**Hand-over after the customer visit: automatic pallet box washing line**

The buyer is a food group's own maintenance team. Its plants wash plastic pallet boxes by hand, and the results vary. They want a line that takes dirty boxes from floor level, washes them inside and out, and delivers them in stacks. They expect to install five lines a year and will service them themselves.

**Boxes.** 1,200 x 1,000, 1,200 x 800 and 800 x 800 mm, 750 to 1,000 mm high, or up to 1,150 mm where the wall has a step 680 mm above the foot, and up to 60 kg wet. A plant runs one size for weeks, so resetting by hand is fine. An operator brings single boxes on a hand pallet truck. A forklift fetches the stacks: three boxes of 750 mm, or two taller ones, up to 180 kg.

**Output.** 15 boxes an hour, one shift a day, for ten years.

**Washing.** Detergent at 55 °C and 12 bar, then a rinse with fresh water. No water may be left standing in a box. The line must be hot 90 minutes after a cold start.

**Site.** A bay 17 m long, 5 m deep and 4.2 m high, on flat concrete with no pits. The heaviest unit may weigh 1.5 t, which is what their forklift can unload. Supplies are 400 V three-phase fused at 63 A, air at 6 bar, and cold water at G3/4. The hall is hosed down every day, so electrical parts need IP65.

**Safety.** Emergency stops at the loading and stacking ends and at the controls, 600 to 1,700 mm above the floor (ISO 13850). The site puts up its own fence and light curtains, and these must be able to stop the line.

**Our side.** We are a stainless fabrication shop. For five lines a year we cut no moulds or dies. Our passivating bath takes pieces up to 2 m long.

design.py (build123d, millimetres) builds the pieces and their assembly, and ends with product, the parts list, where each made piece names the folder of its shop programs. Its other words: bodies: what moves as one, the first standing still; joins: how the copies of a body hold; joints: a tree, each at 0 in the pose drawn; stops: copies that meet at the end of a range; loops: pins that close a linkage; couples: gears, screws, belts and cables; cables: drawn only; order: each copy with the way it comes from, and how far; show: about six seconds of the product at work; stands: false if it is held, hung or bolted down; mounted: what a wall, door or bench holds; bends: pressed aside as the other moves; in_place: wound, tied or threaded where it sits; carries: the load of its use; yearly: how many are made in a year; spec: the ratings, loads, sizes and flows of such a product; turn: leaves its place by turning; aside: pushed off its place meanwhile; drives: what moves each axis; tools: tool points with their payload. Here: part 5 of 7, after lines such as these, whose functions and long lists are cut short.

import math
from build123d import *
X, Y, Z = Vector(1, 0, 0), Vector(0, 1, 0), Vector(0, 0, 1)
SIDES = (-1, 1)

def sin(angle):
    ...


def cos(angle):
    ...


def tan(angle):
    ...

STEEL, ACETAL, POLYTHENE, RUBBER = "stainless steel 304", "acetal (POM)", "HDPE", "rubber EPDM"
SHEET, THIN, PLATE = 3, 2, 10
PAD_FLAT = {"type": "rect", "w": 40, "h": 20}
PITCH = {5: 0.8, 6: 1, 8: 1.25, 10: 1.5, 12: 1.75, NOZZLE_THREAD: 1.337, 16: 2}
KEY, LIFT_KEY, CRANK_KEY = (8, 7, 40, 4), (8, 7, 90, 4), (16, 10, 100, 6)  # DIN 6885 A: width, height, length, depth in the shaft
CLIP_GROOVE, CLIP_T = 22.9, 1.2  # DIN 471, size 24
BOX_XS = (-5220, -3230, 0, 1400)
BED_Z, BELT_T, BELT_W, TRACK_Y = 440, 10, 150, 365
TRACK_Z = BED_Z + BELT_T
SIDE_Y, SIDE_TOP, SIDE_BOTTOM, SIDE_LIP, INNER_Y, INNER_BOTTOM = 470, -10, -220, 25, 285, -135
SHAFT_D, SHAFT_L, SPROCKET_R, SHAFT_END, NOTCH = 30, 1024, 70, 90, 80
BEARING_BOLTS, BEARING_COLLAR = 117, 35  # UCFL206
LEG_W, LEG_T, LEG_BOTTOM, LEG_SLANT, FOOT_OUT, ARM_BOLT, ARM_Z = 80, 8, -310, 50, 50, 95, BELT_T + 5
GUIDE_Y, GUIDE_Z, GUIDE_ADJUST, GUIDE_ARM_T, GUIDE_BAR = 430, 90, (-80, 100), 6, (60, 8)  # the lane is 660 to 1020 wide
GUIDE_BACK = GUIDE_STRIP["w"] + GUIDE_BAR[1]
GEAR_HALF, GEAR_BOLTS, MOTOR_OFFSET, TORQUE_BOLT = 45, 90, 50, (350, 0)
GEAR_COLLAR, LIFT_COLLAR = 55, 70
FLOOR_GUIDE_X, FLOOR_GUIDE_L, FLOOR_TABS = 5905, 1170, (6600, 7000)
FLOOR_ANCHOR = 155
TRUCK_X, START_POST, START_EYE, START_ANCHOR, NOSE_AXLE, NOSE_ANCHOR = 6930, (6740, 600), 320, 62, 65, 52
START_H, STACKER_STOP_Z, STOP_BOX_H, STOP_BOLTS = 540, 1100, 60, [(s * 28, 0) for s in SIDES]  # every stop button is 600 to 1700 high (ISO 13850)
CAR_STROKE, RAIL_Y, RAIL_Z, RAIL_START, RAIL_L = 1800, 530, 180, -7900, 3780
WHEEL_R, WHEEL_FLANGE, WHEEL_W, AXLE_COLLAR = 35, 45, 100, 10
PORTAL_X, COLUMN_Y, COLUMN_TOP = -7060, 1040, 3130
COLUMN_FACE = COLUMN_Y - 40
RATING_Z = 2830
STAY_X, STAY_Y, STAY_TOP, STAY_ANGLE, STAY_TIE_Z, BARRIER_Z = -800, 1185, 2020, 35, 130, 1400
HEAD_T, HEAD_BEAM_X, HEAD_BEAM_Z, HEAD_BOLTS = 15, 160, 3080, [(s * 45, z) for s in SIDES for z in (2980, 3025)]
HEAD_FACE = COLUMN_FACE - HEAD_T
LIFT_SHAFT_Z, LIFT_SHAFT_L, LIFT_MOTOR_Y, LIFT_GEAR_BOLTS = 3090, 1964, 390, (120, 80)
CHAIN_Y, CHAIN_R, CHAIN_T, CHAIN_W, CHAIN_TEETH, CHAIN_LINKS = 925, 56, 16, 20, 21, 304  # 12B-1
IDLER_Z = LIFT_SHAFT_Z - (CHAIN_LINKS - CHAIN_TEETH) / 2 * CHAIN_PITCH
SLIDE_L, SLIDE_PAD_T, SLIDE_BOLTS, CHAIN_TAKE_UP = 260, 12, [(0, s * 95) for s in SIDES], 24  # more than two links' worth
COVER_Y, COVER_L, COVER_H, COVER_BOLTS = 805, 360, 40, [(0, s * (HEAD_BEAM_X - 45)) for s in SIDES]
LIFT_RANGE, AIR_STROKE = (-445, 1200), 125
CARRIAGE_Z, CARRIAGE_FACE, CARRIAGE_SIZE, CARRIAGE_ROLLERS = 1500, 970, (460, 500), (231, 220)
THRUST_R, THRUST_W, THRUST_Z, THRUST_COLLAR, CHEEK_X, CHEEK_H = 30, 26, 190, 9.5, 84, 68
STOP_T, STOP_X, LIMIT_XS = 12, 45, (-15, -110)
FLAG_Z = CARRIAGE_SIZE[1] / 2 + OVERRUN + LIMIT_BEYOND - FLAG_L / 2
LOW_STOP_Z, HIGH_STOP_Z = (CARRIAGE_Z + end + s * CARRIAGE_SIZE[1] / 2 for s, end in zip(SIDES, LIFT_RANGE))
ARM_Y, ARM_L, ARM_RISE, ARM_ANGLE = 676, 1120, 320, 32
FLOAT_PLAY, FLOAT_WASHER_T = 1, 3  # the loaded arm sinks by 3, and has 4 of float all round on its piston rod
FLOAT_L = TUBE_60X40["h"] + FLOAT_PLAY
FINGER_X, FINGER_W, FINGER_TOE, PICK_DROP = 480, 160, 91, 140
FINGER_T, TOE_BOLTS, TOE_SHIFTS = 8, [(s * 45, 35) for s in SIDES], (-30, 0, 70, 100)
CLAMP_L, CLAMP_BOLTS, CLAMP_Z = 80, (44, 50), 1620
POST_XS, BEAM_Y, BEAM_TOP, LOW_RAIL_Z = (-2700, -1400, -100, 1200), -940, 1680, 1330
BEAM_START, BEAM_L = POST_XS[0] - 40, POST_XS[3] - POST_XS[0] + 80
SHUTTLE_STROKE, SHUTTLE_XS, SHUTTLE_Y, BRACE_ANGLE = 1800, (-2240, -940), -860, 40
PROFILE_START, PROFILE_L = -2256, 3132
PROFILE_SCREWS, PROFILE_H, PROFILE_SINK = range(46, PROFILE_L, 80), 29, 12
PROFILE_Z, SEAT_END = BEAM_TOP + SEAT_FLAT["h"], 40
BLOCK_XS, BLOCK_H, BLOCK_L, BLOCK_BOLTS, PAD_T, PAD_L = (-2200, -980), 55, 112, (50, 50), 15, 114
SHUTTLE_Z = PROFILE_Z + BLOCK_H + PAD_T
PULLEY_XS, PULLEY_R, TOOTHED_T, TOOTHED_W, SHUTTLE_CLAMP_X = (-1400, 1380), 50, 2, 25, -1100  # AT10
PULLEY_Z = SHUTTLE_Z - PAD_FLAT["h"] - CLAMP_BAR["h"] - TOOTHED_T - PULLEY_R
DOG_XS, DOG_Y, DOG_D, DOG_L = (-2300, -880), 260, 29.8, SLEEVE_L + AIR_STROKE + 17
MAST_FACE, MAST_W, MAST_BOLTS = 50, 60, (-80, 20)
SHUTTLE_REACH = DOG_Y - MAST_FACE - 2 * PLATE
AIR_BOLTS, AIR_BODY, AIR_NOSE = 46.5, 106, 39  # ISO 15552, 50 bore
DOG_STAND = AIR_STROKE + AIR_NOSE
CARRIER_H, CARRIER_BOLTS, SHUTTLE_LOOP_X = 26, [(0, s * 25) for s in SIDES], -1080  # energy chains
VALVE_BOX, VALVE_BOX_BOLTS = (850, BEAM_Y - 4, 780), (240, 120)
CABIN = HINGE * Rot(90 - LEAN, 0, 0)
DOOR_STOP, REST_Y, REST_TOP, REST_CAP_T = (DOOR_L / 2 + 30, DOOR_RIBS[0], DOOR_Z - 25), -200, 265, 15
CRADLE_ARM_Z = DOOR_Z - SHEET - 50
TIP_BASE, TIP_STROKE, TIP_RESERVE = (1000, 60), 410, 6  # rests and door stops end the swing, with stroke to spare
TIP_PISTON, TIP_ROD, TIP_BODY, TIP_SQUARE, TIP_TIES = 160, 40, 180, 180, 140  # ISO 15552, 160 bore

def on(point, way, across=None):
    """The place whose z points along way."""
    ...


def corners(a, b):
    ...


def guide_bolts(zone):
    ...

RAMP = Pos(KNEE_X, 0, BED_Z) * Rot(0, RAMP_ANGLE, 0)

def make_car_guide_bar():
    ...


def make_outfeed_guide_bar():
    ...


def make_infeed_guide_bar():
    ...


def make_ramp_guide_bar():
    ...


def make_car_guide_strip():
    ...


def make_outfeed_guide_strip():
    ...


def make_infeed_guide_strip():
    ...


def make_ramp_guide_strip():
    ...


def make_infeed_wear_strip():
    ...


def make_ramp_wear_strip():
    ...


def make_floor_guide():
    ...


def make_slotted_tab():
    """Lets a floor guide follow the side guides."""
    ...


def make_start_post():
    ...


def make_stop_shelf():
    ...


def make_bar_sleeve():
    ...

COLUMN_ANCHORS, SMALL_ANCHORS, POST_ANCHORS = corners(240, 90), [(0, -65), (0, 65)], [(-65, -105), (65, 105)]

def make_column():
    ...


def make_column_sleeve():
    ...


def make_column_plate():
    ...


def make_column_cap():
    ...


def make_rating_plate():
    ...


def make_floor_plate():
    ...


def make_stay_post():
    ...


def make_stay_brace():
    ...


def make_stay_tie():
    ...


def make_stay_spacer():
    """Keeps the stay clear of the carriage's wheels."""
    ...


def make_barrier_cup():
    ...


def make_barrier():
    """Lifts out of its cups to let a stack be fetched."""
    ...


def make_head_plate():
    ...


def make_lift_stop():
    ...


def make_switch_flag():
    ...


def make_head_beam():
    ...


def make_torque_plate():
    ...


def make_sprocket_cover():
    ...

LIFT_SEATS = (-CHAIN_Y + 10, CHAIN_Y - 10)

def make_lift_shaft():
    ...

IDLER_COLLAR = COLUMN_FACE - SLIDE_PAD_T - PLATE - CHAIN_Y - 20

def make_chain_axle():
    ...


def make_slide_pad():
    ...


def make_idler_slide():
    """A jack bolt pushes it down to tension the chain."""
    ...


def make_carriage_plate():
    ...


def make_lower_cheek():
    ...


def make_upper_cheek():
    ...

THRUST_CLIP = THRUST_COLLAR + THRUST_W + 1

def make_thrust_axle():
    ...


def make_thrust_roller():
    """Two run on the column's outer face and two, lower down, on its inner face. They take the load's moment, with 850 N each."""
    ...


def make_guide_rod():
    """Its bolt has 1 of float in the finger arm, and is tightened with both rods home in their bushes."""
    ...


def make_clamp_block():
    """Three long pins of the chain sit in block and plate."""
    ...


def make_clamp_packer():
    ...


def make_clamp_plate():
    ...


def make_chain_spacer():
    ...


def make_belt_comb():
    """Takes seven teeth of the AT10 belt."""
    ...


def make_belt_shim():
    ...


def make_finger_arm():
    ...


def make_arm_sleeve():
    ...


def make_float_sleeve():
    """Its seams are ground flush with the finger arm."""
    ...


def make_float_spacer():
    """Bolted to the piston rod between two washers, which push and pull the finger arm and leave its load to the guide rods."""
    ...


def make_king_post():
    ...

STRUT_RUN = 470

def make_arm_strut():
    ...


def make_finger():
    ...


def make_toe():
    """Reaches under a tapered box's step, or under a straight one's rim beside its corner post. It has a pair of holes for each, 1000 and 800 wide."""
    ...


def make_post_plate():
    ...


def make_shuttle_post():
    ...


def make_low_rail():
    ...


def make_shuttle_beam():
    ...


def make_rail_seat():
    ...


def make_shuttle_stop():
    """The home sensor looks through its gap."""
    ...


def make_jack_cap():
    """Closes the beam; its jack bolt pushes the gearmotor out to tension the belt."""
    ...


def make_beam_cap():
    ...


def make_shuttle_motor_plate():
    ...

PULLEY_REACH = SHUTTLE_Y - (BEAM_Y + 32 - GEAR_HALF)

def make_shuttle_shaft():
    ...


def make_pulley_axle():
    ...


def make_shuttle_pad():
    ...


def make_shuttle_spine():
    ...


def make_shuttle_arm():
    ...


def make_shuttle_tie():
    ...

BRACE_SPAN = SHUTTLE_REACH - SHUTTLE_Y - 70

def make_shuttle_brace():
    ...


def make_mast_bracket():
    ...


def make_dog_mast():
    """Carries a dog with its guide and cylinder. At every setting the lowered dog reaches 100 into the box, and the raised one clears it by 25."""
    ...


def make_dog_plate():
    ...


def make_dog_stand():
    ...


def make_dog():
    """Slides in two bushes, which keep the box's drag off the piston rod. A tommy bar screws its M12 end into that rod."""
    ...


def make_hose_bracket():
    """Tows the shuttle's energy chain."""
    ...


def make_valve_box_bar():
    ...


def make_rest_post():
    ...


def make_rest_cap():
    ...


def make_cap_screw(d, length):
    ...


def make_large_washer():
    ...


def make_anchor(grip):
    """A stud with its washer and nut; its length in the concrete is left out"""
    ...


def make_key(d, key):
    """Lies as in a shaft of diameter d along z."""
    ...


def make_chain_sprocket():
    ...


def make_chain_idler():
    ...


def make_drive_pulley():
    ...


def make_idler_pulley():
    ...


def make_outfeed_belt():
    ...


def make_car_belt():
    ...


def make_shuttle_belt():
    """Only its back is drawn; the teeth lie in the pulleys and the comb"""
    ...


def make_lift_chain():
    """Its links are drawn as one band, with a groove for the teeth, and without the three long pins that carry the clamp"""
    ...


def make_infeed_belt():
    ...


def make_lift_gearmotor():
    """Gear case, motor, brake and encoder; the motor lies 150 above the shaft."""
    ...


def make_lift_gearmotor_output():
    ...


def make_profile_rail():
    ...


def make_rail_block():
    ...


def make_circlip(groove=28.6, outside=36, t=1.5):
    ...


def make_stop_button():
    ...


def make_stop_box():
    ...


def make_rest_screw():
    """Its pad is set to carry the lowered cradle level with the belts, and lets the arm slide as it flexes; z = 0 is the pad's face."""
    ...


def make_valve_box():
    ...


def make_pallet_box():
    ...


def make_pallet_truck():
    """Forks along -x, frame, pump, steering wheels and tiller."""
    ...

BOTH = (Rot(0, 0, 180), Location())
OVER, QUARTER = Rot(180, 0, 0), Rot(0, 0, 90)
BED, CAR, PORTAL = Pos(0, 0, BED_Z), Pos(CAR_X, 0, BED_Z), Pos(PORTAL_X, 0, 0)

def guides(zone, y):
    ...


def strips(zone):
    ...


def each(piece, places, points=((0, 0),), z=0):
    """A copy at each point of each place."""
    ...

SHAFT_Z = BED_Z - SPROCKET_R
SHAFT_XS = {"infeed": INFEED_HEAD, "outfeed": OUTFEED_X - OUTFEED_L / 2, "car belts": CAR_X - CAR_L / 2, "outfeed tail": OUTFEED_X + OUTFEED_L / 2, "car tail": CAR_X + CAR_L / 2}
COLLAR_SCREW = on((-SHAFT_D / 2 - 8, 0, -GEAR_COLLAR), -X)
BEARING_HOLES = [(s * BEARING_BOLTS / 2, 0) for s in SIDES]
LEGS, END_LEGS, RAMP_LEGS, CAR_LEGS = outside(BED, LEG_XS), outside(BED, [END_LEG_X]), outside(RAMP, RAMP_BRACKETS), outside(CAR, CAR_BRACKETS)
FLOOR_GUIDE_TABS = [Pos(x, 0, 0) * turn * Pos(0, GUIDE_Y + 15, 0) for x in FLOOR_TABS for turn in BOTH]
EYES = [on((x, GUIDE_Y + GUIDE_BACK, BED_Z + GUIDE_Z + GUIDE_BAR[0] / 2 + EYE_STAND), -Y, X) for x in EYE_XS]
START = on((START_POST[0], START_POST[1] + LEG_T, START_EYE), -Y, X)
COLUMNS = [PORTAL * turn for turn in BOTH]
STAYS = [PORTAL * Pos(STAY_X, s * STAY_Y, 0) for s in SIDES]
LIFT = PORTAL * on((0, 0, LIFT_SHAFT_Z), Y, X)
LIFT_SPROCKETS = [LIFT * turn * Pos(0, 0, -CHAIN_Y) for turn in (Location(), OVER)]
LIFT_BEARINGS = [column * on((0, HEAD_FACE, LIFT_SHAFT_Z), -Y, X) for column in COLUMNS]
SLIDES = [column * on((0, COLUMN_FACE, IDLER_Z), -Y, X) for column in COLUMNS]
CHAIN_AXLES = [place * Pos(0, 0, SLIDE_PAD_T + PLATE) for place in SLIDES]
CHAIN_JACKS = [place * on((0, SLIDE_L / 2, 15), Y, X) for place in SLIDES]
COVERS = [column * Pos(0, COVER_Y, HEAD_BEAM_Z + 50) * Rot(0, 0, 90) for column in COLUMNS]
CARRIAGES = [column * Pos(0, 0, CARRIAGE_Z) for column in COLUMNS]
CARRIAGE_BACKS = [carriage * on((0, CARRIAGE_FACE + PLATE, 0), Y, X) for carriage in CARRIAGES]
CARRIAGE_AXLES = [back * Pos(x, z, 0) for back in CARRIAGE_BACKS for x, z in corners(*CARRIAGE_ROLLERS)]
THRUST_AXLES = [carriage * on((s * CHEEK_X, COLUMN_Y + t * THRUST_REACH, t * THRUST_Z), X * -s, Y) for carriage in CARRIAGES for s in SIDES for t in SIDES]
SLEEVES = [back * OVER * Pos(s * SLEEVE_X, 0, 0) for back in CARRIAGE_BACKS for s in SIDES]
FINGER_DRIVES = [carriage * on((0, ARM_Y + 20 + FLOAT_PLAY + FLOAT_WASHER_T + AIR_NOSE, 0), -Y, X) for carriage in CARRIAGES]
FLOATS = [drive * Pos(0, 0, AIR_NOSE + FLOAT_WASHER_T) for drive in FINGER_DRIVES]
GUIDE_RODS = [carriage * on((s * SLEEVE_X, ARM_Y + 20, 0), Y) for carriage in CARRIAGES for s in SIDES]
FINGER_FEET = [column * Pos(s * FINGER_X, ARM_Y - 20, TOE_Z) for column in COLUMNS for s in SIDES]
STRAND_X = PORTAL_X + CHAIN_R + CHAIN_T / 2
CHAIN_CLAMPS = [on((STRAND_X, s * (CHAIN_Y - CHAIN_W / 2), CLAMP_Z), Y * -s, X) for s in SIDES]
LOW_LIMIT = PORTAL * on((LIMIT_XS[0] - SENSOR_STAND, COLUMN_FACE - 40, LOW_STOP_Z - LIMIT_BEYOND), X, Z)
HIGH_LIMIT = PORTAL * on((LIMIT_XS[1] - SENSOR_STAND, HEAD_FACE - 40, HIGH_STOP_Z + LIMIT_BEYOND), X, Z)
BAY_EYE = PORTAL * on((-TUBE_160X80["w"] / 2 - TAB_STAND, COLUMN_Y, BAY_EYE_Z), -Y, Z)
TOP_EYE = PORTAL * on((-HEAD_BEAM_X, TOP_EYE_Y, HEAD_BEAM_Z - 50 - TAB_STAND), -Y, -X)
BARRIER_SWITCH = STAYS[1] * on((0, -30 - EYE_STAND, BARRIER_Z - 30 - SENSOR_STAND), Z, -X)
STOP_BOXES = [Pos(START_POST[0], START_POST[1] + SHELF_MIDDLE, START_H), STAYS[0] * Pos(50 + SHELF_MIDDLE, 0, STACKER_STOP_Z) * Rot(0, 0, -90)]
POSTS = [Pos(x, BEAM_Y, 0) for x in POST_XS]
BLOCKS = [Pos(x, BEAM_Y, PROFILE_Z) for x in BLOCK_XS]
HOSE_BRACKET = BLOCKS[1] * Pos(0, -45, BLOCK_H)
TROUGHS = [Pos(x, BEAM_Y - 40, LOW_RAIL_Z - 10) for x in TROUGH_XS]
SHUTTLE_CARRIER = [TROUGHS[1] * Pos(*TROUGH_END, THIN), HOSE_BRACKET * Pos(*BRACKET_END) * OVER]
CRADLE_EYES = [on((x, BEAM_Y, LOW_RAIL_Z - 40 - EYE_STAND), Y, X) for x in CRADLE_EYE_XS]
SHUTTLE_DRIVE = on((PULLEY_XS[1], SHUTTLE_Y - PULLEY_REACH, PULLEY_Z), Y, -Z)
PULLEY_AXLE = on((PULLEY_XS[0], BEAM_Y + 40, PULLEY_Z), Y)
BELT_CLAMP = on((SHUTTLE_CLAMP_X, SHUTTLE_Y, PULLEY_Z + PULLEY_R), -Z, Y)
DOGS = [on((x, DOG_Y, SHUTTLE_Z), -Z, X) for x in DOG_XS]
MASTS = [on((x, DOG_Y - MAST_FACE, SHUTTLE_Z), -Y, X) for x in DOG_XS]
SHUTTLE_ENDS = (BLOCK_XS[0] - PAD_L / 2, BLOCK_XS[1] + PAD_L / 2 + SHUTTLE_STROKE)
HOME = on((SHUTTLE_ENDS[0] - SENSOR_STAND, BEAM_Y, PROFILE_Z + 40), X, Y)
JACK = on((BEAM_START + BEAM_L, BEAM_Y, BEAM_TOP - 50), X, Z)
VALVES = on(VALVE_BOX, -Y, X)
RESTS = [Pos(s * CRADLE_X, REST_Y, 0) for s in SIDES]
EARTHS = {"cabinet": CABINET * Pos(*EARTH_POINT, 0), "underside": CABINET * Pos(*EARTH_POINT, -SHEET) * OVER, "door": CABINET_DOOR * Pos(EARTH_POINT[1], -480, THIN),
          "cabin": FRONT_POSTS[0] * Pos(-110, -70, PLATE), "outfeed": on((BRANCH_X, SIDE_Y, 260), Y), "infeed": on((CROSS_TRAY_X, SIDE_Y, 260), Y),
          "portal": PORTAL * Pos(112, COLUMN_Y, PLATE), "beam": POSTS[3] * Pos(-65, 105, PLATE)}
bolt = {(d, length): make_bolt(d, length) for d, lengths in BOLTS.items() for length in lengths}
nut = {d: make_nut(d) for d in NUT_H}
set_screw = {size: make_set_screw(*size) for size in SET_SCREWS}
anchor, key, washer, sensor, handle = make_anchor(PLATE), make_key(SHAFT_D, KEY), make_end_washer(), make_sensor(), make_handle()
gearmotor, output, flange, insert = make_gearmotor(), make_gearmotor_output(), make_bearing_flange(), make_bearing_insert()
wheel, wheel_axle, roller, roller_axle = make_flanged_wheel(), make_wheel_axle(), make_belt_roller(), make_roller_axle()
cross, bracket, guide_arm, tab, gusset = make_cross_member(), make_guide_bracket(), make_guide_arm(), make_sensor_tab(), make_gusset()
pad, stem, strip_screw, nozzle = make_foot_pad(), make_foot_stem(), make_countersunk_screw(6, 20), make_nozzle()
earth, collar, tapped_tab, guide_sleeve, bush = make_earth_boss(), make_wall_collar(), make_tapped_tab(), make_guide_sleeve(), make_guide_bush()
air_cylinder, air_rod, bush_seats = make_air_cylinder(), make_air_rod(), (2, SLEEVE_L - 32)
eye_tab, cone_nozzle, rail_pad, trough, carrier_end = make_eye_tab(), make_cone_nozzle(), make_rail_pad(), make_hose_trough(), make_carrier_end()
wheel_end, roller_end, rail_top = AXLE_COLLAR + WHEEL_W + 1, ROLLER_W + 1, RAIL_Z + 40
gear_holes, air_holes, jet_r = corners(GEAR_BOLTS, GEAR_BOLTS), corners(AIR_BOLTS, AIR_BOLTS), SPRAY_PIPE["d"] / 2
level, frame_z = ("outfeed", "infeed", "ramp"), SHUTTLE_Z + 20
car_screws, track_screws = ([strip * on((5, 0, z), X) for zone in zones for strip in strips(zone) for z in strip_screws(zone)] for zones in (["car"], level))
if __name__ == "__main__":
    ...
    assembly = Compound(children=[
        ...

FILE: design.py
        *each(make_infeed_wear_strip(), strips("infeed")),  # Infeed wear strip
        *each(make_ramp_wear_strip(), strips("ramp")),  # Ramp wear strip
        *each(strip_screw, car_screws, z=-0.5),  # Countersunk screw M6x20
        *each(strip_screw, track_screws, z=-0.5),  # Countersunk screw M6x20
        *each(OVER * nut[6], car_screws, z=SIDE_TOP - SHEET),  # Nut M6
        *each(OVER * nut[6], track_screws, z=SIDE_TOP - SHEET),  # Nut M6
        *each(make_infeed_belt(), [Pos(SHAFT_XS["infeed"], s * TRACK_Y, SHAFT_Z) for s in SIDES]),  # Infeed belt
        *each(make_outfeed_belt(), [Pos(SHAFT_XS["outfeed"], s * TRACK_Y, SHAFT_Z) for s in SIDES]),  # Outfeed belt
        *each(make_car_belt(), [Pos(SHAFT_XS["car belts"], s * TRACK_Y, SHAFT_Z) for s in SIDES]),  # Car belt
        *each(make_car_guide_bar(), guides("car", GUIDE_BACK - 4)),  # Car guide bar
        *each(make_outfeed_guide_bar(), guides("outfeed", GUIDE_BACK - 4)),  # Outfeed guide bar
        *each(make_infeed_guide_bar(), guides("infeed", GUIDE_BACK - 4)),  # Infeed guide bar
        *each(make_ramp_guide_bar(), guides("ramp", GUIDE_BACK - 4)),  # Ramp guide bar
        *each(guide_arm, CAR_LEGS, [(0, GUIDE_Y + GUIDE_BACK - SIDE_Y)], ARM_Z),  # Guide arm
        *each(guide_arm, END_LEGS + LEGS + RAMP_LEGS, [(0, GUIDE_Y + GUIDE_BACK - SIDE_Y)], ARM_Z),  # Guide arm
        *each(eye_tab, EYES),  # Eye tab
        *each(QUARTER * make_car_guide_strip(), guides("car", 7.5)),  # Car guide strip
        *each(QUARTER * make_outfeed_guide_strip(), guides("outfeed", 7.5)),  # Outfeed guide strip
        *each(QUARTER * make_infeed_guide_strip(), guides("infeed", 7.5)),  # Infeed guide strip
        *each(QUARTER * make_ramp_guide_strip(), guides("ramp", 7.5)),  # Ramp guide strip
        *each(bolt[6, 20], [guide * on((0, 0, z), Y) for guide in guides("car", GUIDE_BACK) for z in guide_bolts("car")]),  # Bolt M6x20
        *each(bolt[6, 20], [guide * on((0, 0, z), Y) for zone in level for guide in guides(zone, GUIDE_BACK) for z in guide_bolts(zone)]),  # Bolt M6x20
        *each(bolt[8, 16], CAR_LEGS, [(0, ARM_BOLT)], ARM_Z + GUIDE_ARM_T),  # Bolt M8x16
        *each(bolt[8, 16], END_LEGS + LEGS + RAMP_LEGS, [(0, ARM_BOLT)], ARM_Z + GUIDE_ARM_T),  # Bolt M8x16

        # Loading place

        *each(make_floor_guide(), [Pos(FLOOR_GUIDE_X + FLOOR_GUIDE_L / 2, 0, 0) * turn * Pos(0, GUIDE_Y + 15, 0) for turn in BOTH]),  # Floor guide
        *each(make_slotted_tab(), FLOOR_GUIDE_TABS),  # Slotted tab
        Pos(*START_POST, 0) * make_start_post(),  # Start post-1
        *each(anchor, FLOOR_GUIDE_TABS, [(0, FLOOR_ANCHOR)], PLATE),  # Anchor
        Pos(*START_POST, LEG_T) * Pos(0, START_ANCHOR, 0) * make_anchor(LEG_T),  # Short anchor-3
        *each(OVER * sensor, [*EYES, START]),  # Photocell
        *each(nut[18], EYES, z=5) + each(nut[18], [START], z=LEG_T),  # Sensor nut
        # Rests of the cradle
        *each(make_floor_plate(), RESTS),  # Floor plate
        *each(make_rest_post(), RESTS, z=PLATE),  # Rest post
        *each(make_rest_cap(), RESTS, z=REST_TOP),  # Rest cap
        *each(make_rest_screw(), RESTS, z=CRADLE_ARM_Z - 50),  # Rest screw
        *each(nut[16], RESTS, z=REST_TOP + REST_CAP_T),  # Nut M16
        *each(anchor, RESTS, SMALL_ANCHORS, PLATE),  # Anchor

        # Stacker portal

        *each(make_column_plate(), COLUMNS, [(0, COLUMN_Y)]),  # Column plate
        *each(make_column(), COLUMNS, [(0, COLUMN_Y)], PLATE),  # Column
        *each(make_column_sleeve(), [column * on((x, COLUMN_FACE, z), Y) for column in COLUMNS for x, z in HEAD_BOLTS]),  # Column sleeve
        *each(make_column_cap(), COLUMNS, [(0, COLUMN_Y)], COLUMN_TOP),  # Column cap
        COLUMNS[0] * on((0, COLUMN_Y + 40, RATING_Z), Y, X) * make_rating_plate(),  # Rating plate-1
        *each(make_slide_pad(), SLIDES),  # Slide pad
        *each(make_idler_slide(), SLIDES, z=SLIDE_PAD_T),  # Idler slide
        *each(make_chain_axle(), CHAIN_AXLES),  # Chain axle
        *each(bolt[10, 20], CHAIN_AXLES, SLIDE_BOLTS),  # Bolt M10x20
        *each(tapped_tab, CHAIN_JACKS, z=20),  # Tapped tab
        *each(nut[8], CHAIN_JACKS, z=20 + PLATE),  # Nut M8
        *each(bolt[8, 50], CHAIN_JACKS, z=50),  # Bolt M8x50
        *each(make_lift_stop(), COLUMNS, [(STOP_X, COLUMN_FACE)], LOW_STOP_Z - STOP_T),  # Lift stop
        EARTHS["portal"] * earth,  # Earth boss-7
        LOW_LIMIT * tab,  # Sensor tab-2
        *each(make_stay_spacer(), [column * on((0, COLUMN_Y + 40, z), Y, X) for column in COLUMNS for z in (STAY_TIE_Z, STAY_TOP - STAY_X * tan(STAY_ANGLE))]),  # Stay spacer
        *each(make_stay_tie(), [stay * on((50, 0, STAY_TIE_Z), X, Z) for stay in STAYS]),  # Stay tie
        *each(make_stay_post(), STAYS, z=PLATE),  # Stay post
        *each(make_floor_plate(), STAYS),  # Floor plate
        *each(make_stay_brace(), [stay * Pos(0, 0, STAY_TOP) * Rot(0, 90 - STAY_ANGLE, 0) for stay in STAYS]),  # Stay brace
        *each(make_barrier_cup(), [stay * Pos(0, -60 * s, BARRIER_Z) * Rot(0, 0, 90) for s, stay in zip(SIDES, STAYS)]),  # Barrier cup
        *each(anchor, [column * Pos(0, COLUMN_Y, 0) for column in COLUMNS], COLUMN_ANCHORS, PLATE) + each(anchor, STAYS, SMALL_ANCHORS, PLATE),  # Anchor
        STAYS[0] * on((0, 32, BARRIER_Z), Y, X) * make_barrier(),  # Barrier-1
        BAY_EYE * tab,  # Sensor tab-3
        BAY_EYE * OVER * sensor,  # Photocell-5
        BARRIER_SWITCH * eye_tab,  # Eye tab-4
        BARRIER_SWITCH * OVER * sensor,  # Safety switch-2
        *each(nut[18], [BAY_EYE, BARRIER_SWITCH], z=5),  # Sensor nut
        STOP_BOXES[1] * Pos(0, 0, -LEG_T) * make_stop_shelf(),  # Stop shelf-1
        *each(make_stop_box(), STOP_BOXES),  # Stop box
        *each(make_stop_button(), STOP_BOXES, z=STOP_BOX_H),  # Stop button
        *each(OVER * bolt[6, 16], STOP_BOXES, STOP_BOLTS, -LEG_T),  # Bolt M6x16
        *each(make_chain_idler(), CHAIN_AXLES, z=IDLER_COLLAR + 20.2),  # Chain idler
        *each(washer, CHAIN_AXLES, z=IDLER_COLLAR + 41),  # End washer
        *each(bolt[10, 20], CHAIN_AXLES, z=IDLER_COLLAR + 45),  # Bolt M10x20

        # Carriages and fingers

        *each(OVER * make_carriage_plate(), CARRIAGE_BACKS),  # Carriage plate
        *each(wheel_axle, CARRIAGE_AXLES),  # Wheel axle
        *each(make_lower_cheek(), THRUST_AXLES[::2], z=-PLATE),  # Lower cheek
        *each(make_upper_cheek(), THRUST_AXLES[1::2], z=-PLATE),  # Upper cheek
        *each(make_thrust_axle(), THRUST_AXLES),  # Thrust axle
        *each(make_thrust_roller(), THRUST_AXLES, z=THRUST_COLLAR + 0.5),  # Thrust roller
        *each(make_circlip(CLIP_GROOVE, 30, CLIP_T), THRUST_AXLES, z=THRUST_CLIP + 0.1),  # Roller clip
        *each(guide_sleeve, SLEEVES),  # Guide sleeve
        *each(make_clamp_block(), [Pos(STRAND_X, s * (CARRIAGE_FACE - 17.5), CLAMP_Z - CLAMP_L / 2) for s in SIDES]),  # Clamp block
        *each(make_switch_flag(), [CARRIAGES[1] * on((x, CARRIAGE_FACE, s * FLAG_Z), X, -Z) for x, s in zip(LIMIT_XS, SIDES)]),  # Switch flag
        *each(bush, [place * Pos(0, 0, z) for place in SLEEVES for z in bush_seats]),  # Guide bush
        *each(wheel, CARRIAGE_AXLES, z=AXLE_COLLAR + 0.5),  # Flanged wheel
        *each(washer, CARRIAGE_AXLES, z=wheel_end),  # End washer
        *each(bolt[10, 20], CARRIAGE_AXLES, z=wheel_end + 4),  # Bolt M10x20
        *each(air_cylinder, FINGER_DRIVES),  # Air cylinder
        *each(air_rod, FINGER_DRIVES),  # Air rod
        *each(bolt[8, 25], CARRIAGE_BACKS, air_holes),  # Bolt M8x25
        *each(make_finger_arm(), [carriage * on((-ARM_L / 2, ARM_Y, 0), X, Z) for carriage in CARRIAGES]),  # Finger arm
        *each(make_float_sleeve(), FLOATS, z=FLOAT_PLAY),  # Float sleeve
        *each(make_king_post(), CARRIAGES, [(0, ARM_Y)], 30),  # King post
        *each(make_arm_strut(), [carriage * Pos(0, ARM_Y, 30) * turn * Pos(STRUT_RUN + 20, 0, 0) * Rot(0, ARM_ANGLE - 90, 0) for carriage in CARRIAGES for turn in BOTH]),  # Arm strut
        *each(make_finger(), CARRIAGES, [(s * FINGER_X, ARM_Y - 20) for s in SIDES]),  # Finger
        *each(make_arm_sleeve(), GUIDE_RODS, z=-40),  # Arm sleeve
        *each(make_guide_rod(), GUIDE_RODS),  # Guide rod
        *each(make_toe(), [foot * turn for foot, turn in zip(FINGER_FEET, 2 * [Rot(0, 180, 0), Pos(0, 0, -FINGER_T)])]),  # Toe
        *each(bolt[8, 16], FINGER_FEET, TOE_BOLTS, FINGER_T),  # Bolt M8x16
        *each(make_float_spacer(), FLOATS),  # Float spacer
        *each(make_large_washer(), [place * Pos(0, 0, z) for place in FLOATS for z in (-FLOAT_WASHER_T, FLOAT_L)]),  # Large washer
        *each(bolt[12, 60], FLOATS, z=FLOAT_L + FLOAT_WASHER_T),  # Bolt M12x60
        *each(OVER * bolt[12, 60], GUIDE_RODS, z=-40),  # Bolt M12x60

        # Portal head and lift drive

        *each(make_head_plate(), LIFT_BEARINGS, z=-HEAD_T),  # Head plate
        *each(make_head_beam(), [PORTAL * on((s * HEAD_BEAM_X, -HEAD_FACE, HEAD_BEAM_Z), Y, Z) for s in SIDES]),  # Head beam
        LIFT * Pos(0, 0, LIFT_MOTOR_Y + 60) * Rot(0, 0, 180) * make_torque_plate(),  # Torque plate-1
        *each(make_lift_stop(), COLUMNS, [(0, COLUMN_FACE)], HIGH_STOP_Z),  # Lift stop
        *each(tapped_tab, COVERS, COVER_BOLTS, -PLATE),  # Tapped tab
        *each(make_bar_sleeve(), COVERS, COVER_BOLTS),  # Bar sleeve
        HIGH_LIMIT * tab,  # Sensor tab-4
        TOP_EYE * tab,  # Sensor tab-5
        TOP_EYE * OVER * sensor,  # Photocell-6
        TOP_EYE * Pos(0, 0, 5) * nut[18],  # Sensor nut-8
        *each(bolt[12, 110], [column * on((x, COLUMN_Y + 40, z), Y) for column in COLUMNS for x, z in HEAD_BOLTS]),  # Bolt M12x110
        *each(nut[12], [column * on((x, HEAD_FACE, z), -Y) for column in COLUMNS for x, z in HEAD_BOLTS]),  # Nut M12
        LIFT * make_lift_shaft(),  # Lift shaft-1
        *each(key, [LIFT * Pos(0, 0, y) for y in LIFT_SEATS]),  # Key
        LIFT * Pos(0, 0, LIFT_MOTOR_Y) * make_key(SHAFT_D, LIFT_KEY),  # Lift key-1
        LIFT * Pos(0, 0, LIFT_MOTOR_Y) * make_lift_gearmotor(),  # Lift gearmotor-1
        LIFT * Pos(0, 0, LIFT_MOTOR_Y) * make_lift_gearmotor_output(),  # Lift gearmotor output-1
        *each(set_screw[8, 8], [LIFT * Pos(0, 0, LIFT_MOTOR_Y + GEAR_COLLAR - LIFT_COLLAR) * COLLAR_SCREW]),  # Set screw M8x8
        *each(make_chain_sprocket(), LIFT_SPROCKETS),  # Chain sprocket
        *each(set_screw[8, 16], [sprocket * on((-31, 0, 22), -X) for sprocket in LIFT_SPROCKETS]),  # Set screw M8x16
        *each(flange, LIFT_BEARINGS),  # Bearing flange
        *each(QUARTER.inverse() * insert, LIFT_BEARINGS),  # Bearing insert
        *each(bolt[10, 25], [LIFT], corners(*LIFT_GEAR_BOLTS), LIFT_MOTOR_Y + 68),  # Bolt M10x25
        *each(bolt[10, 25], LIFT_BEARINGS, BEARING_HOLES, 12),  # Bolt M10x25
        *each(set_screw[6, 6], [bearing * QUARTER.inverse() * on((-21, 0, BEARING_COLLAR), -X) for bearing in LIFT_BEARINGS]),  # Set screw M6x6
        *each(make_lift_chain(), [PORTAL * Pos(0, s * CHAIN_Y, IDLER_Z) * Rot(0, -90, 0) for s in SIDES]),  # Lift chain
        *each(make_chain_spacer(), CHAIN_CLAMPS, corners(*CLAMP_BOLTS), -CHAIN_W),  # Chain spacer
        *each(make_clamp_plate(), CHAIN_CLAMPS),  # Clamp plate
        *each(bolt[8, 45], CHAIN_CLAMPS, corners(*CLAMP_BOLTS), 8),  # Bolt M8x45
        *each(OVER * sensor, [LOW_LIMIT, HIGH_LIMIT]),  # Proximity sensor
        *each(nut[18], [LOW_LIMIT, HIGH_LIMIT], z=5),  # Sensor nut
        *each(make_sprocket_cover(), COVERS),  # Sprocket cover
        *each(bolt[8, 50], COVERS, COVER_BOLTS, COVER_H + THIN),  # Bolt M8x50

        # Shuttle beam

        *each(make_shuttle_post(), POSTS, z=PLATE),  # Shuttle post
        on((BEAM_START, BEAM_Y, BEAM_TOP - 50), X, Z) * make_shuttle_beam(),  # Shuttle beam-1
        *each(make_low_rail(), [post * on((40, 0, LOW_RAIL_Z), X, Z) for post in POSTS[1:3]]),  # Low rail
        *each(make_post_plate(), POSTS),  # Post plate
        *each(gusset, [post * turn * on((-3, 40, PLATE), X, Y) for post in POSTS for turn in BOTH]),  # Gusset

        on((BEAM_START, BEAM_Y, BEAM_TOP - 50), -X, Z) * make_beam_cap(),  # Beam cap-1
        JACK * make_jack_cap(),  # Jack cap-1
        on((PROFILE_START - SEAT_END, BEAM_Y, (BEAM_TOP + PROFILE_Z) / 2), X, Y) * make_rail_seat(),  # Rail seat-1
        *each(make_shuttle_stop(), [on((x, BEAM_Y, PROFILE_Z), X * s, Y * s) for x, s in zip(SHUTTLE_ENDS, SIDES)]),  # Shuttle stop
        EARTHS["beam"] * earth,  # Earth boss-8
        on((PULLEY_XS[1], BEAM_Y + 32, PULLEY_Z), Y, X) * make_shuttle_motor_plate(),  # Shuttle motor plate-1
        PULLEY_AXLE * make_pulley_axle(),  # Pulley axle-1
        HOME * tab,  # Sensor tab-6
        *each(trough, TROUGHS),  # Hose trough
        *each(carrier_end, SHUTTLE_CARRIER),  # Carrier end
        *each(OVER * bolt[6, 16], SHUTTLE_CARRIER, CARRIER_BOLTS, -THIN),  # Bolt M6x16
        *each(eye_tab, CRADLE_EYES),  # Eye tab
        *each(OVER * sensor, CRADLE_EYES),  # Photocell
        *each(nut[18], CRADLE_EYES, z=5),  # Sensor nut
        *each(make_valve_box_bar(), [VALVES * on((-150, s * VALVE_BOX_BOLTS[1] / 2, -4), X, Y) for s in SIDES]),  # Valve box bar
        *each(anchor, POSTS, POST_ANCHORS, PLATE),  # Anchor
        VALVES * make_valve_box(),  # Valve box-1
        *each(OVER * bolt[8, 20], [VALVES], corners(*VALVE_BOX_BOLTS), -8),  # Bolt M8x20
        VALVES * on((-147, 0, 55), -X) * make_stop_button(),  # Stop button-4
        HOME * OVER * sensor,  # Proximity sensor-3
        HOME * Pos(0, 0, 5) * nut[18],  # Sensor nut-14
        Pos(PROFILE_START, BEAM_Y, PROFILE_Z) * make_profile_rail(),  # Profile rail-1
        *each(make_rail_block(), BLOCKS),  # Rail block
        *each(make_cap_screw(8, 25), [Pos(PROFILE_START + x, BEAM_Y, PROFILE_Z + PROFILE_H - PROFILE_SINK) for x in PROFILE_SCREWS]),  # Cap screw M8x25
        JACK * Pos(0, 0, PULLEY_XS[1] - BEAM_START - BEAM_L - 95 - 6.4) * bolt[10, 50],  # Bolt M10x50-1
        *each(nut[10], [JACK], z=PLATE),  # Nut M10
        SHUTTLE_DRIVE * gearmotor,  # Shuttle gearmotor-1
        SHUTTLE_DRIVE * output,  # Shuttle gearmotor output-1
        *each(bolt[8, 25], [SHUTTLE_DRIVE], gear_holes, GEAR_HALF + 8),  # Bolt M8x25
        SHUTTLE_DRIVE * make_shuttle_shaft(),  # Shuttle shaft-1
        *each(key, [SHUTTLE_DRIVE, SHUTTLE_DRIVE * Pos(0, 0, PULLEY_REACH - 3)]),  # Key
        SHUTTLE_DRIVE * Pos(0, 0, PULLEY_REACH) * make_drive_pulley(),  # Drive pulley-1
        *each(set_screw[8, 16], [SHUTTLE_DRIVE * on((-31, 0, PULLEY_REACH - 24), -X)]),  # Set screw M8x16
        *each(set_screw[8, 8], [SHUTTLE_DRIVE * COLLAR_SCREW]),  # Set screw M8x8
        PULLEY_AXLE * Pos(0, 0, 40.2) * make_idler_pulley(),  # Idler pulley-1
        *each(washer, [PULLEY_AXLE], z=61),  # End washer
        *each(bolt[10, 20], [PULLEY_AXLE], z=65),  # Bolt M10x20
        Pos(PULLEY_XS[0], SHUTTLE_Y, PULLEY_Z) * make_shuttle_belt(),  # Shuttle belt-1

        # Shuttle

        on((SHUTTLE_XS[0] - 30, SHUTTLE_Y, frame_z), X, Y) * make_shuttle_spine(),  # Shuttle spine-1
        *each(make_shuttle_arm(), [on((x, SHUTTLE_Y + 30, frame_z), Y, X) for x in SHUTTLE_XS]),  # Shuttle arm
        on((SHUTTLE_XS[0] + 30, SHUTTLE_REACH - 20, frame_z), X, Y) * make_shuttle_tie(),  # Shuttle tie-1
        *each(make_shuttle_brace(), [on((sum(SHUTTLE_XS) / 2 - s * BRACE_SPAN / tan(BRACE_ANGLE) / 2, SHUTTLE_Y + 30, frame_z + 8 * s),
                                        (s * cos(BRACE_ANGLE), sin(BRACE_ANGLE), 0), (s * sin(BRACE_ANGLE), -cos(BRACE_ANGLE), 0)) for s in SIDES]),  # Shuttle brace
        *each(make_shuttle_pad(), BLOCKS, z=BLOCK_H),  # Shuttle pad
        HOSE_BRACKET * make_hose_bracket(),  # Hose bracket-1
        *each(make_mast_bracket(), [MASTS[0] * Pos(0, 0, PLATE), MASTS[1] * Pos(0, 0, 2 * PLATE) * Rot(0, 180, 0)]),  # Mast bracket
        *each(make_dog_mast(), MASTS),  # Dog mast
        *each(bolt[10, 20], MASTS, [(0, z) for z in MAST_BOLTS], 2 * PLATE),  # Bolt M10x20
        *each(make_dog_plate(), [dog * Pos(0, 0, z) for dog in DOGS for z in (0, 45)]),  # Dog plate
        *each(guide_sleeve, DOGS),  # Guide sleeve
        *each(make_dog_stand(), DOGS, z=-DOG_STAND),  # Dog stand
        on((SHUTTLE_CLAMP_X - CLAMP_L / 2 + 5, SHUTTLE_Y, SHUTTLE_Z - PAD_FLAT["h"] / 2), X, Y) * make_clamp_packer(),  # Clamp packer-1
        on((SHUTTLE_CLAMP_X - CLAMP_L / 2, SHUTTLE_Y, SHUTTLE_Z - PAD_FLAT["h"] - 17.5), X, Y) * make_clamp_block(),  # Clamp block-3
        *each(bush, [dog * Pos(0, 0, z) for dog in DOGS for z in bush_seats]),  # Guide bush
        *each(air_cylinder, DOGS, z=-DOG_STAND),  # Air cylinder
        *each(air_rod, DOGS, z=-AIR_NOSE),  # Air rod
        *each(bolt[8, 20], DOGS, air_holes, LEG_T - DOG_STAND),  # Bolt M8x20
        *each(make_dog(), DOGS),  # Dog
        *each(bolt[8, 25], BLOCKS, corners(*BLOCK_BOLTS), BLOCK_H + PAD_T),  # Bolt M8x25
        *each(make_belt_shim(), [BELT_CLAMP], [(s * CLAMP_BOLTS[0] / 2, 0) for s in SIDES], -TOOTHED_T),  # Belt shim
        BELT_CLAMP * make_belt_comb(),  # Belt comb-1
        BELT_CLAMP * Pos(0, 0, SHEET) * make_clamp_plate(),  # Clamp plate-3
        *each(bolt[8, 25], [BELT_CLAMP], corners(*CLAMP_BOLTS), SHEET + 8),  # Bolt M8x25

        # What the line works on

        *each(make_pallet_box(), [Pos(x, 0, TRACK_Z) for x in BOX_XS]),  # Pallet box
        Pos(TRUCK_X, 0, 0) * make_pallet_truck(),  # Pallet truck-1
    ])


def copies(piece, first, last):
    return [f"{piece}-{k}" for k in range(first, last + 1)]


def made(material, finish, names):
    return {name: {"folder": name.lower().replace(" ", "_"), "material": material, "finish": finish} for name in names}


def bought(name, grams, finish="stainless steel", material=STEEL, **more):
    return {"bought": name, "grams": grams, "finish": finish, "material": material, **more}


def threads(d, points, way, length, pitch=None, male=False):
    return [{"male": male, "d": d, "pitch": pitch or PITCH[d], "from": list(Vector(point)), "to": list(Vector(point) + way * length)} for point in points]


def hinge(name, place, carrier="frame", **more):
    """A body that turns about the z of a place; the joint has the body's name."""
    return {"name": name, "type": "hinge", "on": carrier, "moves": name, "at": list(place.position), "axis": list(place.z_axis.direction), **more}


def slide(name, at, way, span, carrier="frame", **more):
    return {"name": name, "type": "slide", "on": carrier, "moves": name, "at": list(at), "axis": list(way), "range": list(span), **more}


def put(what, way, travel):
    return {"put": [what] if isinstance(what, str) else what, "from": list(way), "travel": travel}


def trays(count):
    """Each cable tray gets its two tabs, then is laid on the floor."""
    steps = []
    for k in range(1, count + 1):
        tray = [{"put": [f"Cable tray-{k}"]}, put(copies("Anchor tab", 2 * k - 1, 2 * k), -Z, 10)]
        steps += [{"group": f"tray {k}", "steps": tray}, put(f"@tray {k}", Z, 10)]
    return steps


def feet(first, last):
    """Each levelling foot takes its lock nut, then is screwed into its leg."""
    steps = []
    for k in range(first, last + 1):
        foot = [{"put": [f"Foot stem-{k}", f"Foot pad-{k}"]}, put(f"Nut M16-{k + 4}", Z, 70)]
        steps += [{"group": f"foot {k}", "steps": foot}, put(f"@foot {k}", -Z, 50)]
    return steps


def cradle_rest(k):
    """A rest is welded up, gets its screw and lock nut, and is set on the floor."""
    screw = [{"put": [f"Rest screw-{k}"]}, put(f"Nut M16-{k + 24}", -Z, 70)]
    rest = [{"put": [f"Floor plate-{k}"]}, put(f"Rest post-{k}", Z, 10), put(f"Rest cap-{k}", Z, 10), {"group": f"rest screw {k}", "steps": screw}, put(f"@rest screw {k}", Z, 70)]
    return [{"group": f"rest {k}", "steps": rest}, put(f"@rest {k}", Z, 10)]


def bushed_cylinder(k):
    """A tipping cylinder gets the bushes of both its eyes, and is lowered over the cable tray into its forks."""
    bushes = copies("Eye bush", 4 * k - 3, 4 * k)
    steps = [{"put": [f"Tipping cylinder-{k}", f"Tipping rod-{k}"]}, put(bushes[::2], -X, 30), put(bushes[1::2], X, 30)]
    return [{"group": f"tipper {k}", "steps": steps}, put(f"@tipper {k}", (Z - Y).normalized(), 210)]


ORIGIN = [(0, 0, 0)]
PICK_UP = Vector(-CAR_STROKE, 0, PICK_DROP)  # the box rides in on the car while the lift sinks to meet it
BOX_RUNS = (PICK_UP.length, BOX_XS[1] - BOX_XS[0], -sum(DOG_XS) / 2, BOX_XS[3])
BELT_TURN, PULLEY_TURN, CHAIN_TURN = (math.degrees(1 / r) for r in (SPROCKET_R + BELT_T / 2, PULLEY_R + 1, CHAIN_R + CHAIN_T / 2))  # degrees a mm
U, N, RAMP_UP = CABIN.y_axis.direction, CABIN.z_axis.direction, RAMP.z_axis.direction
BLUE, GREY = "#1fb0e0 plastic", "light grey plastic"
GEARMOTOR = "stainless geared motor 400 V 0.37 kW, worm 75:1, hollow shaft, IP69K"
SHUTTLE_GEARMOTOR = GEARMOTOR + ", built-in absolute encoder"
LIFT_GEARMOTOR = "parallel-shaft geared motor 400 V 1.1 kW, 95:1, spring brake and encoder, IP66"
FLANGE_BEARING, PILLOW_BEARING = "flange bearing unit UCFL206, polymer housing for M10, sealed stainless insert", "stainless pillow block bearing unit UCP212, sealed"
TIPPER = f"air cylinder ISO 15552 {TIP_PISTON} x {TIP_STROKE} with eyes, cushions, pilot check valves and two position sensors"
SMALL_AIR = f"air cylinder ISO 15552 50 x {AIR_STROKE}, female rod end, two position sensors"
CAR_AIR, LINEAR_GUIDE = "rodless air cylinder 40 x 1800 with end cushions and floating driver", "stainless linear guide, profile rail size 35 with two ball blocks"
ROTARY_UNION, FOOT, BALL_BEARING, DOOR_HINGE = "rotary union DN25, 16 bar", "levelling foot M16, pad 100", "stainless ball bearing 6206-2RS", "weld-on lift-off hinge 80"
PANEL_THREAD = threads(22, ORIGIN, -Z, 24, 1.5, True)
SENSOR_THREAD = threads(18, ORIGIN, -Z, 18, 1, True)

# TIG seams: each piece with those that are welded to it.
WELDS = {
    "Cable tray-1": [*copies("Anchor tab", 1, 2), "Trough strap-1"],
    "Cable tray-2": [*copies("Anchor tab", 3, 4), "Trough strap-2"],
    "Cable tray-3": copies("Anchor tab", 5, 6),
    "Cable tray-4": copies("Anchor tab", 7, 8),
    "Cable tray-5": copies("Anchor tab", 9, 10),
    "Cable tray-6": copies("Anchor tab", 11, 12),
    "Cable tray-7": copies("Anchor tab", 13, 14),
    "Cable tray-8": copies("Anchor tab", 15, 16),
    "Cable tray-9": copies("Anchor tab", 17, 18),
    "Cable tray-10": copies("Anchor tab", 19, 20),
    "Cable tray-11": copies("Anchor tab", 21, 22),
    "Sole plate-1": [*copies("Cylinder lug", 1, 2), "Earth boss-1"],
    "Sole plate-2": copies("Cylinder lug", 3, 4),
    "Front post-1": ["Sole plate-1", *copies("Post sleeve", 1, 2), *copies("Base side rail", 1, 2), "Base bearer-6", "Tube cap-1"],
    "Front post-2": ["Sole plate-2", *copies("Post sleeve", 3, 4), *copies("Base side rail", 3, 4), "Base bearer-6", "Tube cap-2"],
    "Base side rail-1": ["Rear post-1", *copies("Base bearer", 1, 4)],
    "Base side rail-3": ["Rear post-2", *copies("Base bearer", 1, 4)],
    "Rear post-1": ["Base side rail-2", "Post plate-1", "Base bearer-5", "Tube cap-3"],
    "Rear post-2": ["Base side rail-4", "Post plate-2", "Base bearer-5", "Tube cap-4"],
    "Base bearer-4": copies("Pump deck", 1, 2),
    "Base bearer-5": copies("Pump deck", 1, 2),
    "Tank trough-1": ["Tank end-1", "Heater end-1", "Tank deck-1", "Tank rear-1", *copies("Tank rib", 1, 4)],
    "Heater end-1": copies("Heater pad", 1, 3),
    "Tank deck-1": ["Tank end-1", "Heater end-1", *copies("Oval pad", 1, 2), "Filter box-1", "Filter front-1", "Pipe saddle-1", "Filter sill-1"],
    "Filter box-1": [*copies("Drawer runner", 1, 4), "Filter front-1", "Filter rear-1", "Return pipe-1"],
    "Pipe saddle-1": ["Sewer pipe-1"],
    "Wall collar-1": ["Suction pipe-1"],
    "Suction pipe-1": ["Oval flange-1"],
    "Diverter valve-1": ["Return pipe-1", "Sewer pipe-1", "Drain spout-1"],
    "Cabin floor-1": ["Drain spout-1"],
    "Left wall-1": ["Front post-1", "Base side rail-2", "Rear post-1", "Cabin floor-1", "Cabin back-1", *copies("Tube cap", 5, 8), *copies("Tube cap", 10, 12),
        "Cabin roof-1", "Cabin brow-1", "Jamb-1", "Jamb foot-1", "Tube cap-13", "Lifting eye-1"],
    "Right wall-1": ["Front post-2", "Base side rail-4", "Rear post-2", "Cabin floor-1", "Cabin back-1", "Tube cap-9", "Tube cap-15",
        *copies("Wall collar", 2, 4), "Cabin roof-1", "Cabin brow-1", "Jamb-2", "Jamb foot-2", "Tube cap-14", "Lifting eye-2", "Wall collar-6"],
    "Cabin back-1": ["Cabin floor-1", *copies("Back rib", 1, 2), "Air inlet-1"],
    "Tube cap-10": ["Cabinet loop-1"],
    "Tube cap-11": ["Cabinet loop-1"],
    "Rinse bar-1": ["Tube cap-5", "Wall collar-2"],
    "Rinse bar-2": ["Tube cap-6", "Wall collar-3"],
    "Rinse bar-3": ["Tube cap-7", "Wall collar-4"],
    "Rinse manifold-1": [*copies("Rinse bar", 1, 3), *copies("Manifold cap", 1, 2), "Rinse pipe-1"],
    "Rinse pipe-1": ["Oval flange-2"],
    "Cabin roof-1": ["Cabin back-1", "Wall collar-5", "Cabin brow-1", "Exhaust duct-1"],
    "Spray header-1": [*copies("Side bar", 1, 2), "Tube cap-12", "Tube cap-15", "Feed pipe-1"],
    "Feed pipe-1": ["Wall collar-5"],
    "Cabin brow-1": copies("Jamb", 1, 2),
    "Exhaust duct-1": ["Duct flange-1"],
    "Hood bar-1": ["Tube cap-8", *copies("Bar sleeve", 1, 2)],
    "Hood bar-2": ["Tube cap-9", *copies("Bar sleeve", 3, 4)],
    "Fine drawer-1": ["Handle-1"],
    "Coarse drawer-1": ["Handle-2"],
    "Tank lid-1": ["Lid plug-1", "Handle-3"],
    "Rotor hub-1": ["Rotor shaft-1", *copies("Spray arm", 1, 2), "Hub disc-1"],
    "Spray arm-1": ["Arm cap-1"],
    "Spray arm-2": ["Arm cap-2"],
    "Wash pipe-1": copies("Oval flange", 3, 4),
    "Exhaust stack-1": ["Stack baffle-1"],
    "Door-1": [*copies("Cradle arm", 1, 2), *copies("Door rib", 1, 2), *copies("Cradle rail", 1, 2), *copies("Base bar", 1, 2), "Seal lip-1",
        *copies("Tapped tab", 1, 2), *copies("Rail pad", 1, 8), *copies("Wide skid", 1, 2)],
    "Cradle arm-1": [*copies("Door rib", 1, 2), "Cradle leg-1", *copies("Base bar", 1, 2), *copies("Elbow plate", 1, 2)],
    "Cradle arm-2": [*copies("Door rib", 1, 2), "Cradle leg-2", *copies("Base bar", 1, 2), *copies("Elbow plate", 3, 4)],
    "Cradle leg-1": [*copies("Elbow plate", 1, 2), *copies("Cradle cheek", 1, 2)],
    "Cradle leg-2": [*copies("Elbow plate", 3, 4), *copies("Cradle cheek", 3, 4)],
    "Stop rib-1": ["Door-1", "Cradle arm-1"],
    "Stop rib-2": ["Door-1", "Cradle arm-2"],
    "Torque tube-1": [*copies("Cradle cheek", 1, 4), *copies("Trunnion", 1, 2)],
    "Cradle post-1": ["Keeper strip-1", "Post foot-1", "Cradle rail-3"],
    "Cradle post-2": ["Keeper strip-2", "Post foot-2", "Cradle rail-3"],
    "Crank hub-1": copies("Crank plate", 1, 2),
    "Crank hub-2": copies("Crank plate", 3, 4),
    "Hood-1": ["Hood cheek-1"],
    "Hood-2": ["Hood cheek-2"],
    "Cabinet shell-1": ["Cabinet floor-1", "Cabinet sill-1", "Cabinet lintel-1", "Cabinet roof-1", *copies("Doubler", 1, 4), *copies("Tapped tab", 3, 4),
        *copies("Hinge pin leaf", 1, 2)],
    "Cabinet floor-1": ["Cabinet sill-1", *copies("Earth boss", 2, 3)],
    "Doubler-1": ["Stand off-1"],
    "Doubler-2": ["Stand off-2"],
    "Doubler-3": ["Stand off-3"],
    "Doubler-4": ["Stand off-4"],
    "Cabinet door-1": ["Earth boss-4", "Handle-4", *copies("Hinge eye leaf", 1, 2)],
    "Car rail-1": [*copies("Rail tie", 1, 3), "Outrigger-1", "Outrigger-3", "Outrigger-5", *copies("Tube cap", 16, 17), "Tapped tab-5"],
    "Car rail-2": [*copies("Rail tie", 1, 3), "Outrigger-2", "Outrigger-4", "Outrigger-6", *copies("Tube cap", 18, 19), "Tapped tab-6"],
    "Rail tie-1": ["Bar sleeve-5", *copies("Set down bar", 1, 2)],
    "Rail tie-2": ["Bar sleeve-6", *copies("Set down bar", 1, 2)],
    "Rail tie-3": ["Bar sleeve-7"],
    "Set down bar-1": ["Outrigger-1"],
    "Set down bar-2": ["Outrigger-2"],
    "Outfeed side-1": [*copies("Cross member", 1, 5), "Leg-1", "Leg-3", "Leg-5", "End leg-1", "Roller axle-1", "Roller axle-3", "Doubler-5", "Doubler-7"],
    "Outfeed side-2": [*copies("Cross member", 1, 5), "Leg-2", "Leg-4", "Leg-6", "End leg-2", "Roller axle-2", "Roller axle-4", "Earth boss-5", "Doubler-6",
        "Doubler-8"],
    "Infeed front side-1": [*copies("Cross member", 6, 9), "Leg-7", "Leg-9", "Leg-11", "Leg-13", "Roller axle-5", "Roller axle-7", "Doubler-9", "Doubler-11"],
    "Infeed rear side-1": [*copies("Cross member", 6, 9), "Leg-8", "Leg-10", "Leg-12", "Leg-14", "Roller axle-6", "Roller axle-8", "Earth boss-6", "Doubler-10",
        "Doubler-12"],
    "Cross member-1": ["Tapped tab-8"],
    "Cross member-6": ["Tapped tab-7"],
    "Ramp front side-1": [*copies("Cross member", 10, 11), "Guide bracket-1", "Guide bracket-3", "Splice plate-1", "Front nose bracket-1", "Roller axle-9"],
    "Ramp rear side-1": [*copies("Cross member", 10, 11), "Guide bracket-2", "Guide bracket-4", "Splice plate-2", "Rear nose bracket-1", "Roller axle-10"],
    "Front nose bracket-1": ["Nose axle-1"],
    "Rear nose bracket-1": ["Nose axle-2"],
    "Car front side-1": [*copies("Cross member", 12, 13), "Guide bracket-5", "Guide bracket-7", "Wheel rib-1", "Wheel rib-3", "Wheel axle-1", "Wheel axle-3"],
    "Car rear side-1": ["Car conduit-1", *copies("Cross member", 12, 13), "Guide bracket-6", "Guide bracket-8", "Wheel rib-2", "Wheel rib-4", "Wheel axle-2",
        "Wheel axle-4"],
    "Cross member-12": ["Tapped tab-9"],
    "Cross member-13": ["Drive bracket-1"],
    "Wheel rib-1": ["Wheel axle-1"],
    "Wheel rib-2": ["Wheel axle-2"],
    "Wheel rib-3": ["Wheel axle-3"],
    "Wheel rib-4": ["Wheel axle-4"],
    "Car guide bar-1": ["Guide arm-1", "Guide arm-3"],
    "Car guide bar-2": ["Guide arm-2", "Guide arm-4", "Eye tab-1"],
    "Outfeed guide bar-1": ["Guide arm-5", "Guide arm-7", "Guide arm-9", "Guide arm-11"],
    "Outfeed guide bar-2": ["Guide arm-6", "Guide arm-8", "Guide arm-10", "Guide arm-12", "Eye tab-2"],
    "Infeed guide bar-1": ["Guide arm-13", "Guide arm-15", "Guide arm-17", "Guide arm-19"],
    "Infeed guide bar-2": ["Guide arm-14", "Guide arm-16", "Guide arm-18", "Guide arm-20", "Eye tab-3"],
    "Ramp guide bar-1": ["Guide arm-21", "Guide arm-23"],
    "Ramp guide bar-2": ["Guide arm-22", "Guide arm-24"],
    "Floor guide-1": ["Slotted tab-1", "Slotted tab-3"],
    "Floor guide-2": ["Slotted tab-2", "Slotted tab-4"],
    "Column plate-2": ["Earth boss-7"],
    "Column-1": ["Column plate-1", *copies("Column sleeve", 1, 4), "Column cap-1", "Rating plate-1", "Lift stop-1", *copies("Stay spacer", 1, 2), "Slide pad-1",
        "Tapped tab-10"],
    "Column-2": ["Column plate-2", *copies("Column sleeve", 5, 8), "Column cap-2", "Lift stop-2", "Sensor tab-2", *copies("Stay spacer", 3, 4), "Slide pad-2",
        "Tapped tab-11", "Sensor tab-3"],
    "Stay spacer-1": ["Stay tie-1"],
    "Stay spacer-2": ["Stay brace-1"],
    "Stay spacer-3": ["Stay tie-2"],
    "Stay spacer-4": ["Stay brace-2"],
    "Stay post-1": ["Stay tie-1", "Floor plate-3", "Stay brace-1", "Barrier cup-1", "Stop shelf-1"],
    "Stay post-2": ["Stay tie-2", "Floor plate-4", "Stay brace-2", "Barrier cup-2", "Eye tab-4"],
    "Carriage plate-1": [*copies("Wheel axle", 5, 8), *copies("Guide sleeve", 1, 2), "Clamp block-1", *copies("Lower cheek", 1, 2), *copies("Upper cheek", 1, 2)],
    "Carriage plate-2": [*copies("Wheel axle", 9, 12), *copies("Guide sleeve", 3, 4), "Clamp block-2", *copies("Switch flag", 1, 2), *copies("Lower cheek", 3, 4),
        *copies("Upper cheek", 3, 4)],
    "Finger arm-1": ["Float sleeve-1", "King post-1", *copies("Arm strut", 1, 2), *copies("Finger", 1, 2), *copies("Arm sleeve", 1, 2)],
    "Finger arm-2": ["Float sleeve-2", "King post-2", *copies("Arm strut", 3, 4), *copies("Finger", 3, 4), *copies("Arm sleeve", 3, 4)],
    "King post-1": copies("Arm strut", 1, 2),
    "King post-2": copies("Arm strut", 3, 4),
    "Head plate-1": ["Lift stop-3"],
    "Head plate-2": ["Lift stop-4", "Sensor tab-4"],
    "Head beam-1": [*copies("Head plate", 1, 2), "Torque plate-1", "Tapped tab-12", "Tapped tab-15", "Sensor tab-5"],
    "Head beam-2": [*copies("Head plate", 1, 2), "Torque plate-1", *copies("Tapped tab", 13, 14)],
    "Tapped tab-12": ["Bar sleeve-8"],
    "Tapped tab-13": ["Bar sleeve-9"],
    "Tapped tab-14": ["Bar sleeve-10"],
    "Tapped tab-15": ["Bar sleeve-11"],
    "Shuttle post-1": ["Post plate-3", *copies("Gusset", 1, 2)],
    "Shuttle post-2": ["Low rail-1", "Post plate-4", *copies("Gusset", 3, 4), "Hose trough-2"],
    "Shuttle post-3": [*copies("Low rail", 1, 2), "Post plate-5", *copies("Gusset", 5, 6), "Hose trough-3"],
    "Shuttle post-4": ["Low rail-2", "Post plate-6", *copies("Gusset", 7, 8), *copies("Valve box bar", 1, 2)],
    "Shuttle beam-1": [*copies("Shuttle post", 1, 4), "Beam cap-1", "Jack cap-1", "Rail seat-1", "Pulley axle-1"],
    "Low rail-1": [*copies("Hose trough", 2, 3), "Eye tab-5"],
    "Low rail-2": ["Hose trough-3", *copies("Eye tab", 6, 7)],
    "Post plate-3": copies("Gusset", 1, 2),
    "Post plate-4": copies("Gusset", 3, 4),
    "Post plate-5": copies("Gusset", 5, 6),
    "Post plate-6": [*copies("Gusset", 7, 8), "Earth boss-8"],
    "Jack cap-1": ["Shuttle motor plate-1"],
    "Rail seat-1": [*copies("Shuttle stop", 1, 2), "Sensor tab-6"],
    "Shuttle spine-1": [*copies("Shuttle arm", 1, 2), *copies("Shuttle brace", 1, 2), *copies("Shuttle pad", 1, 2)],
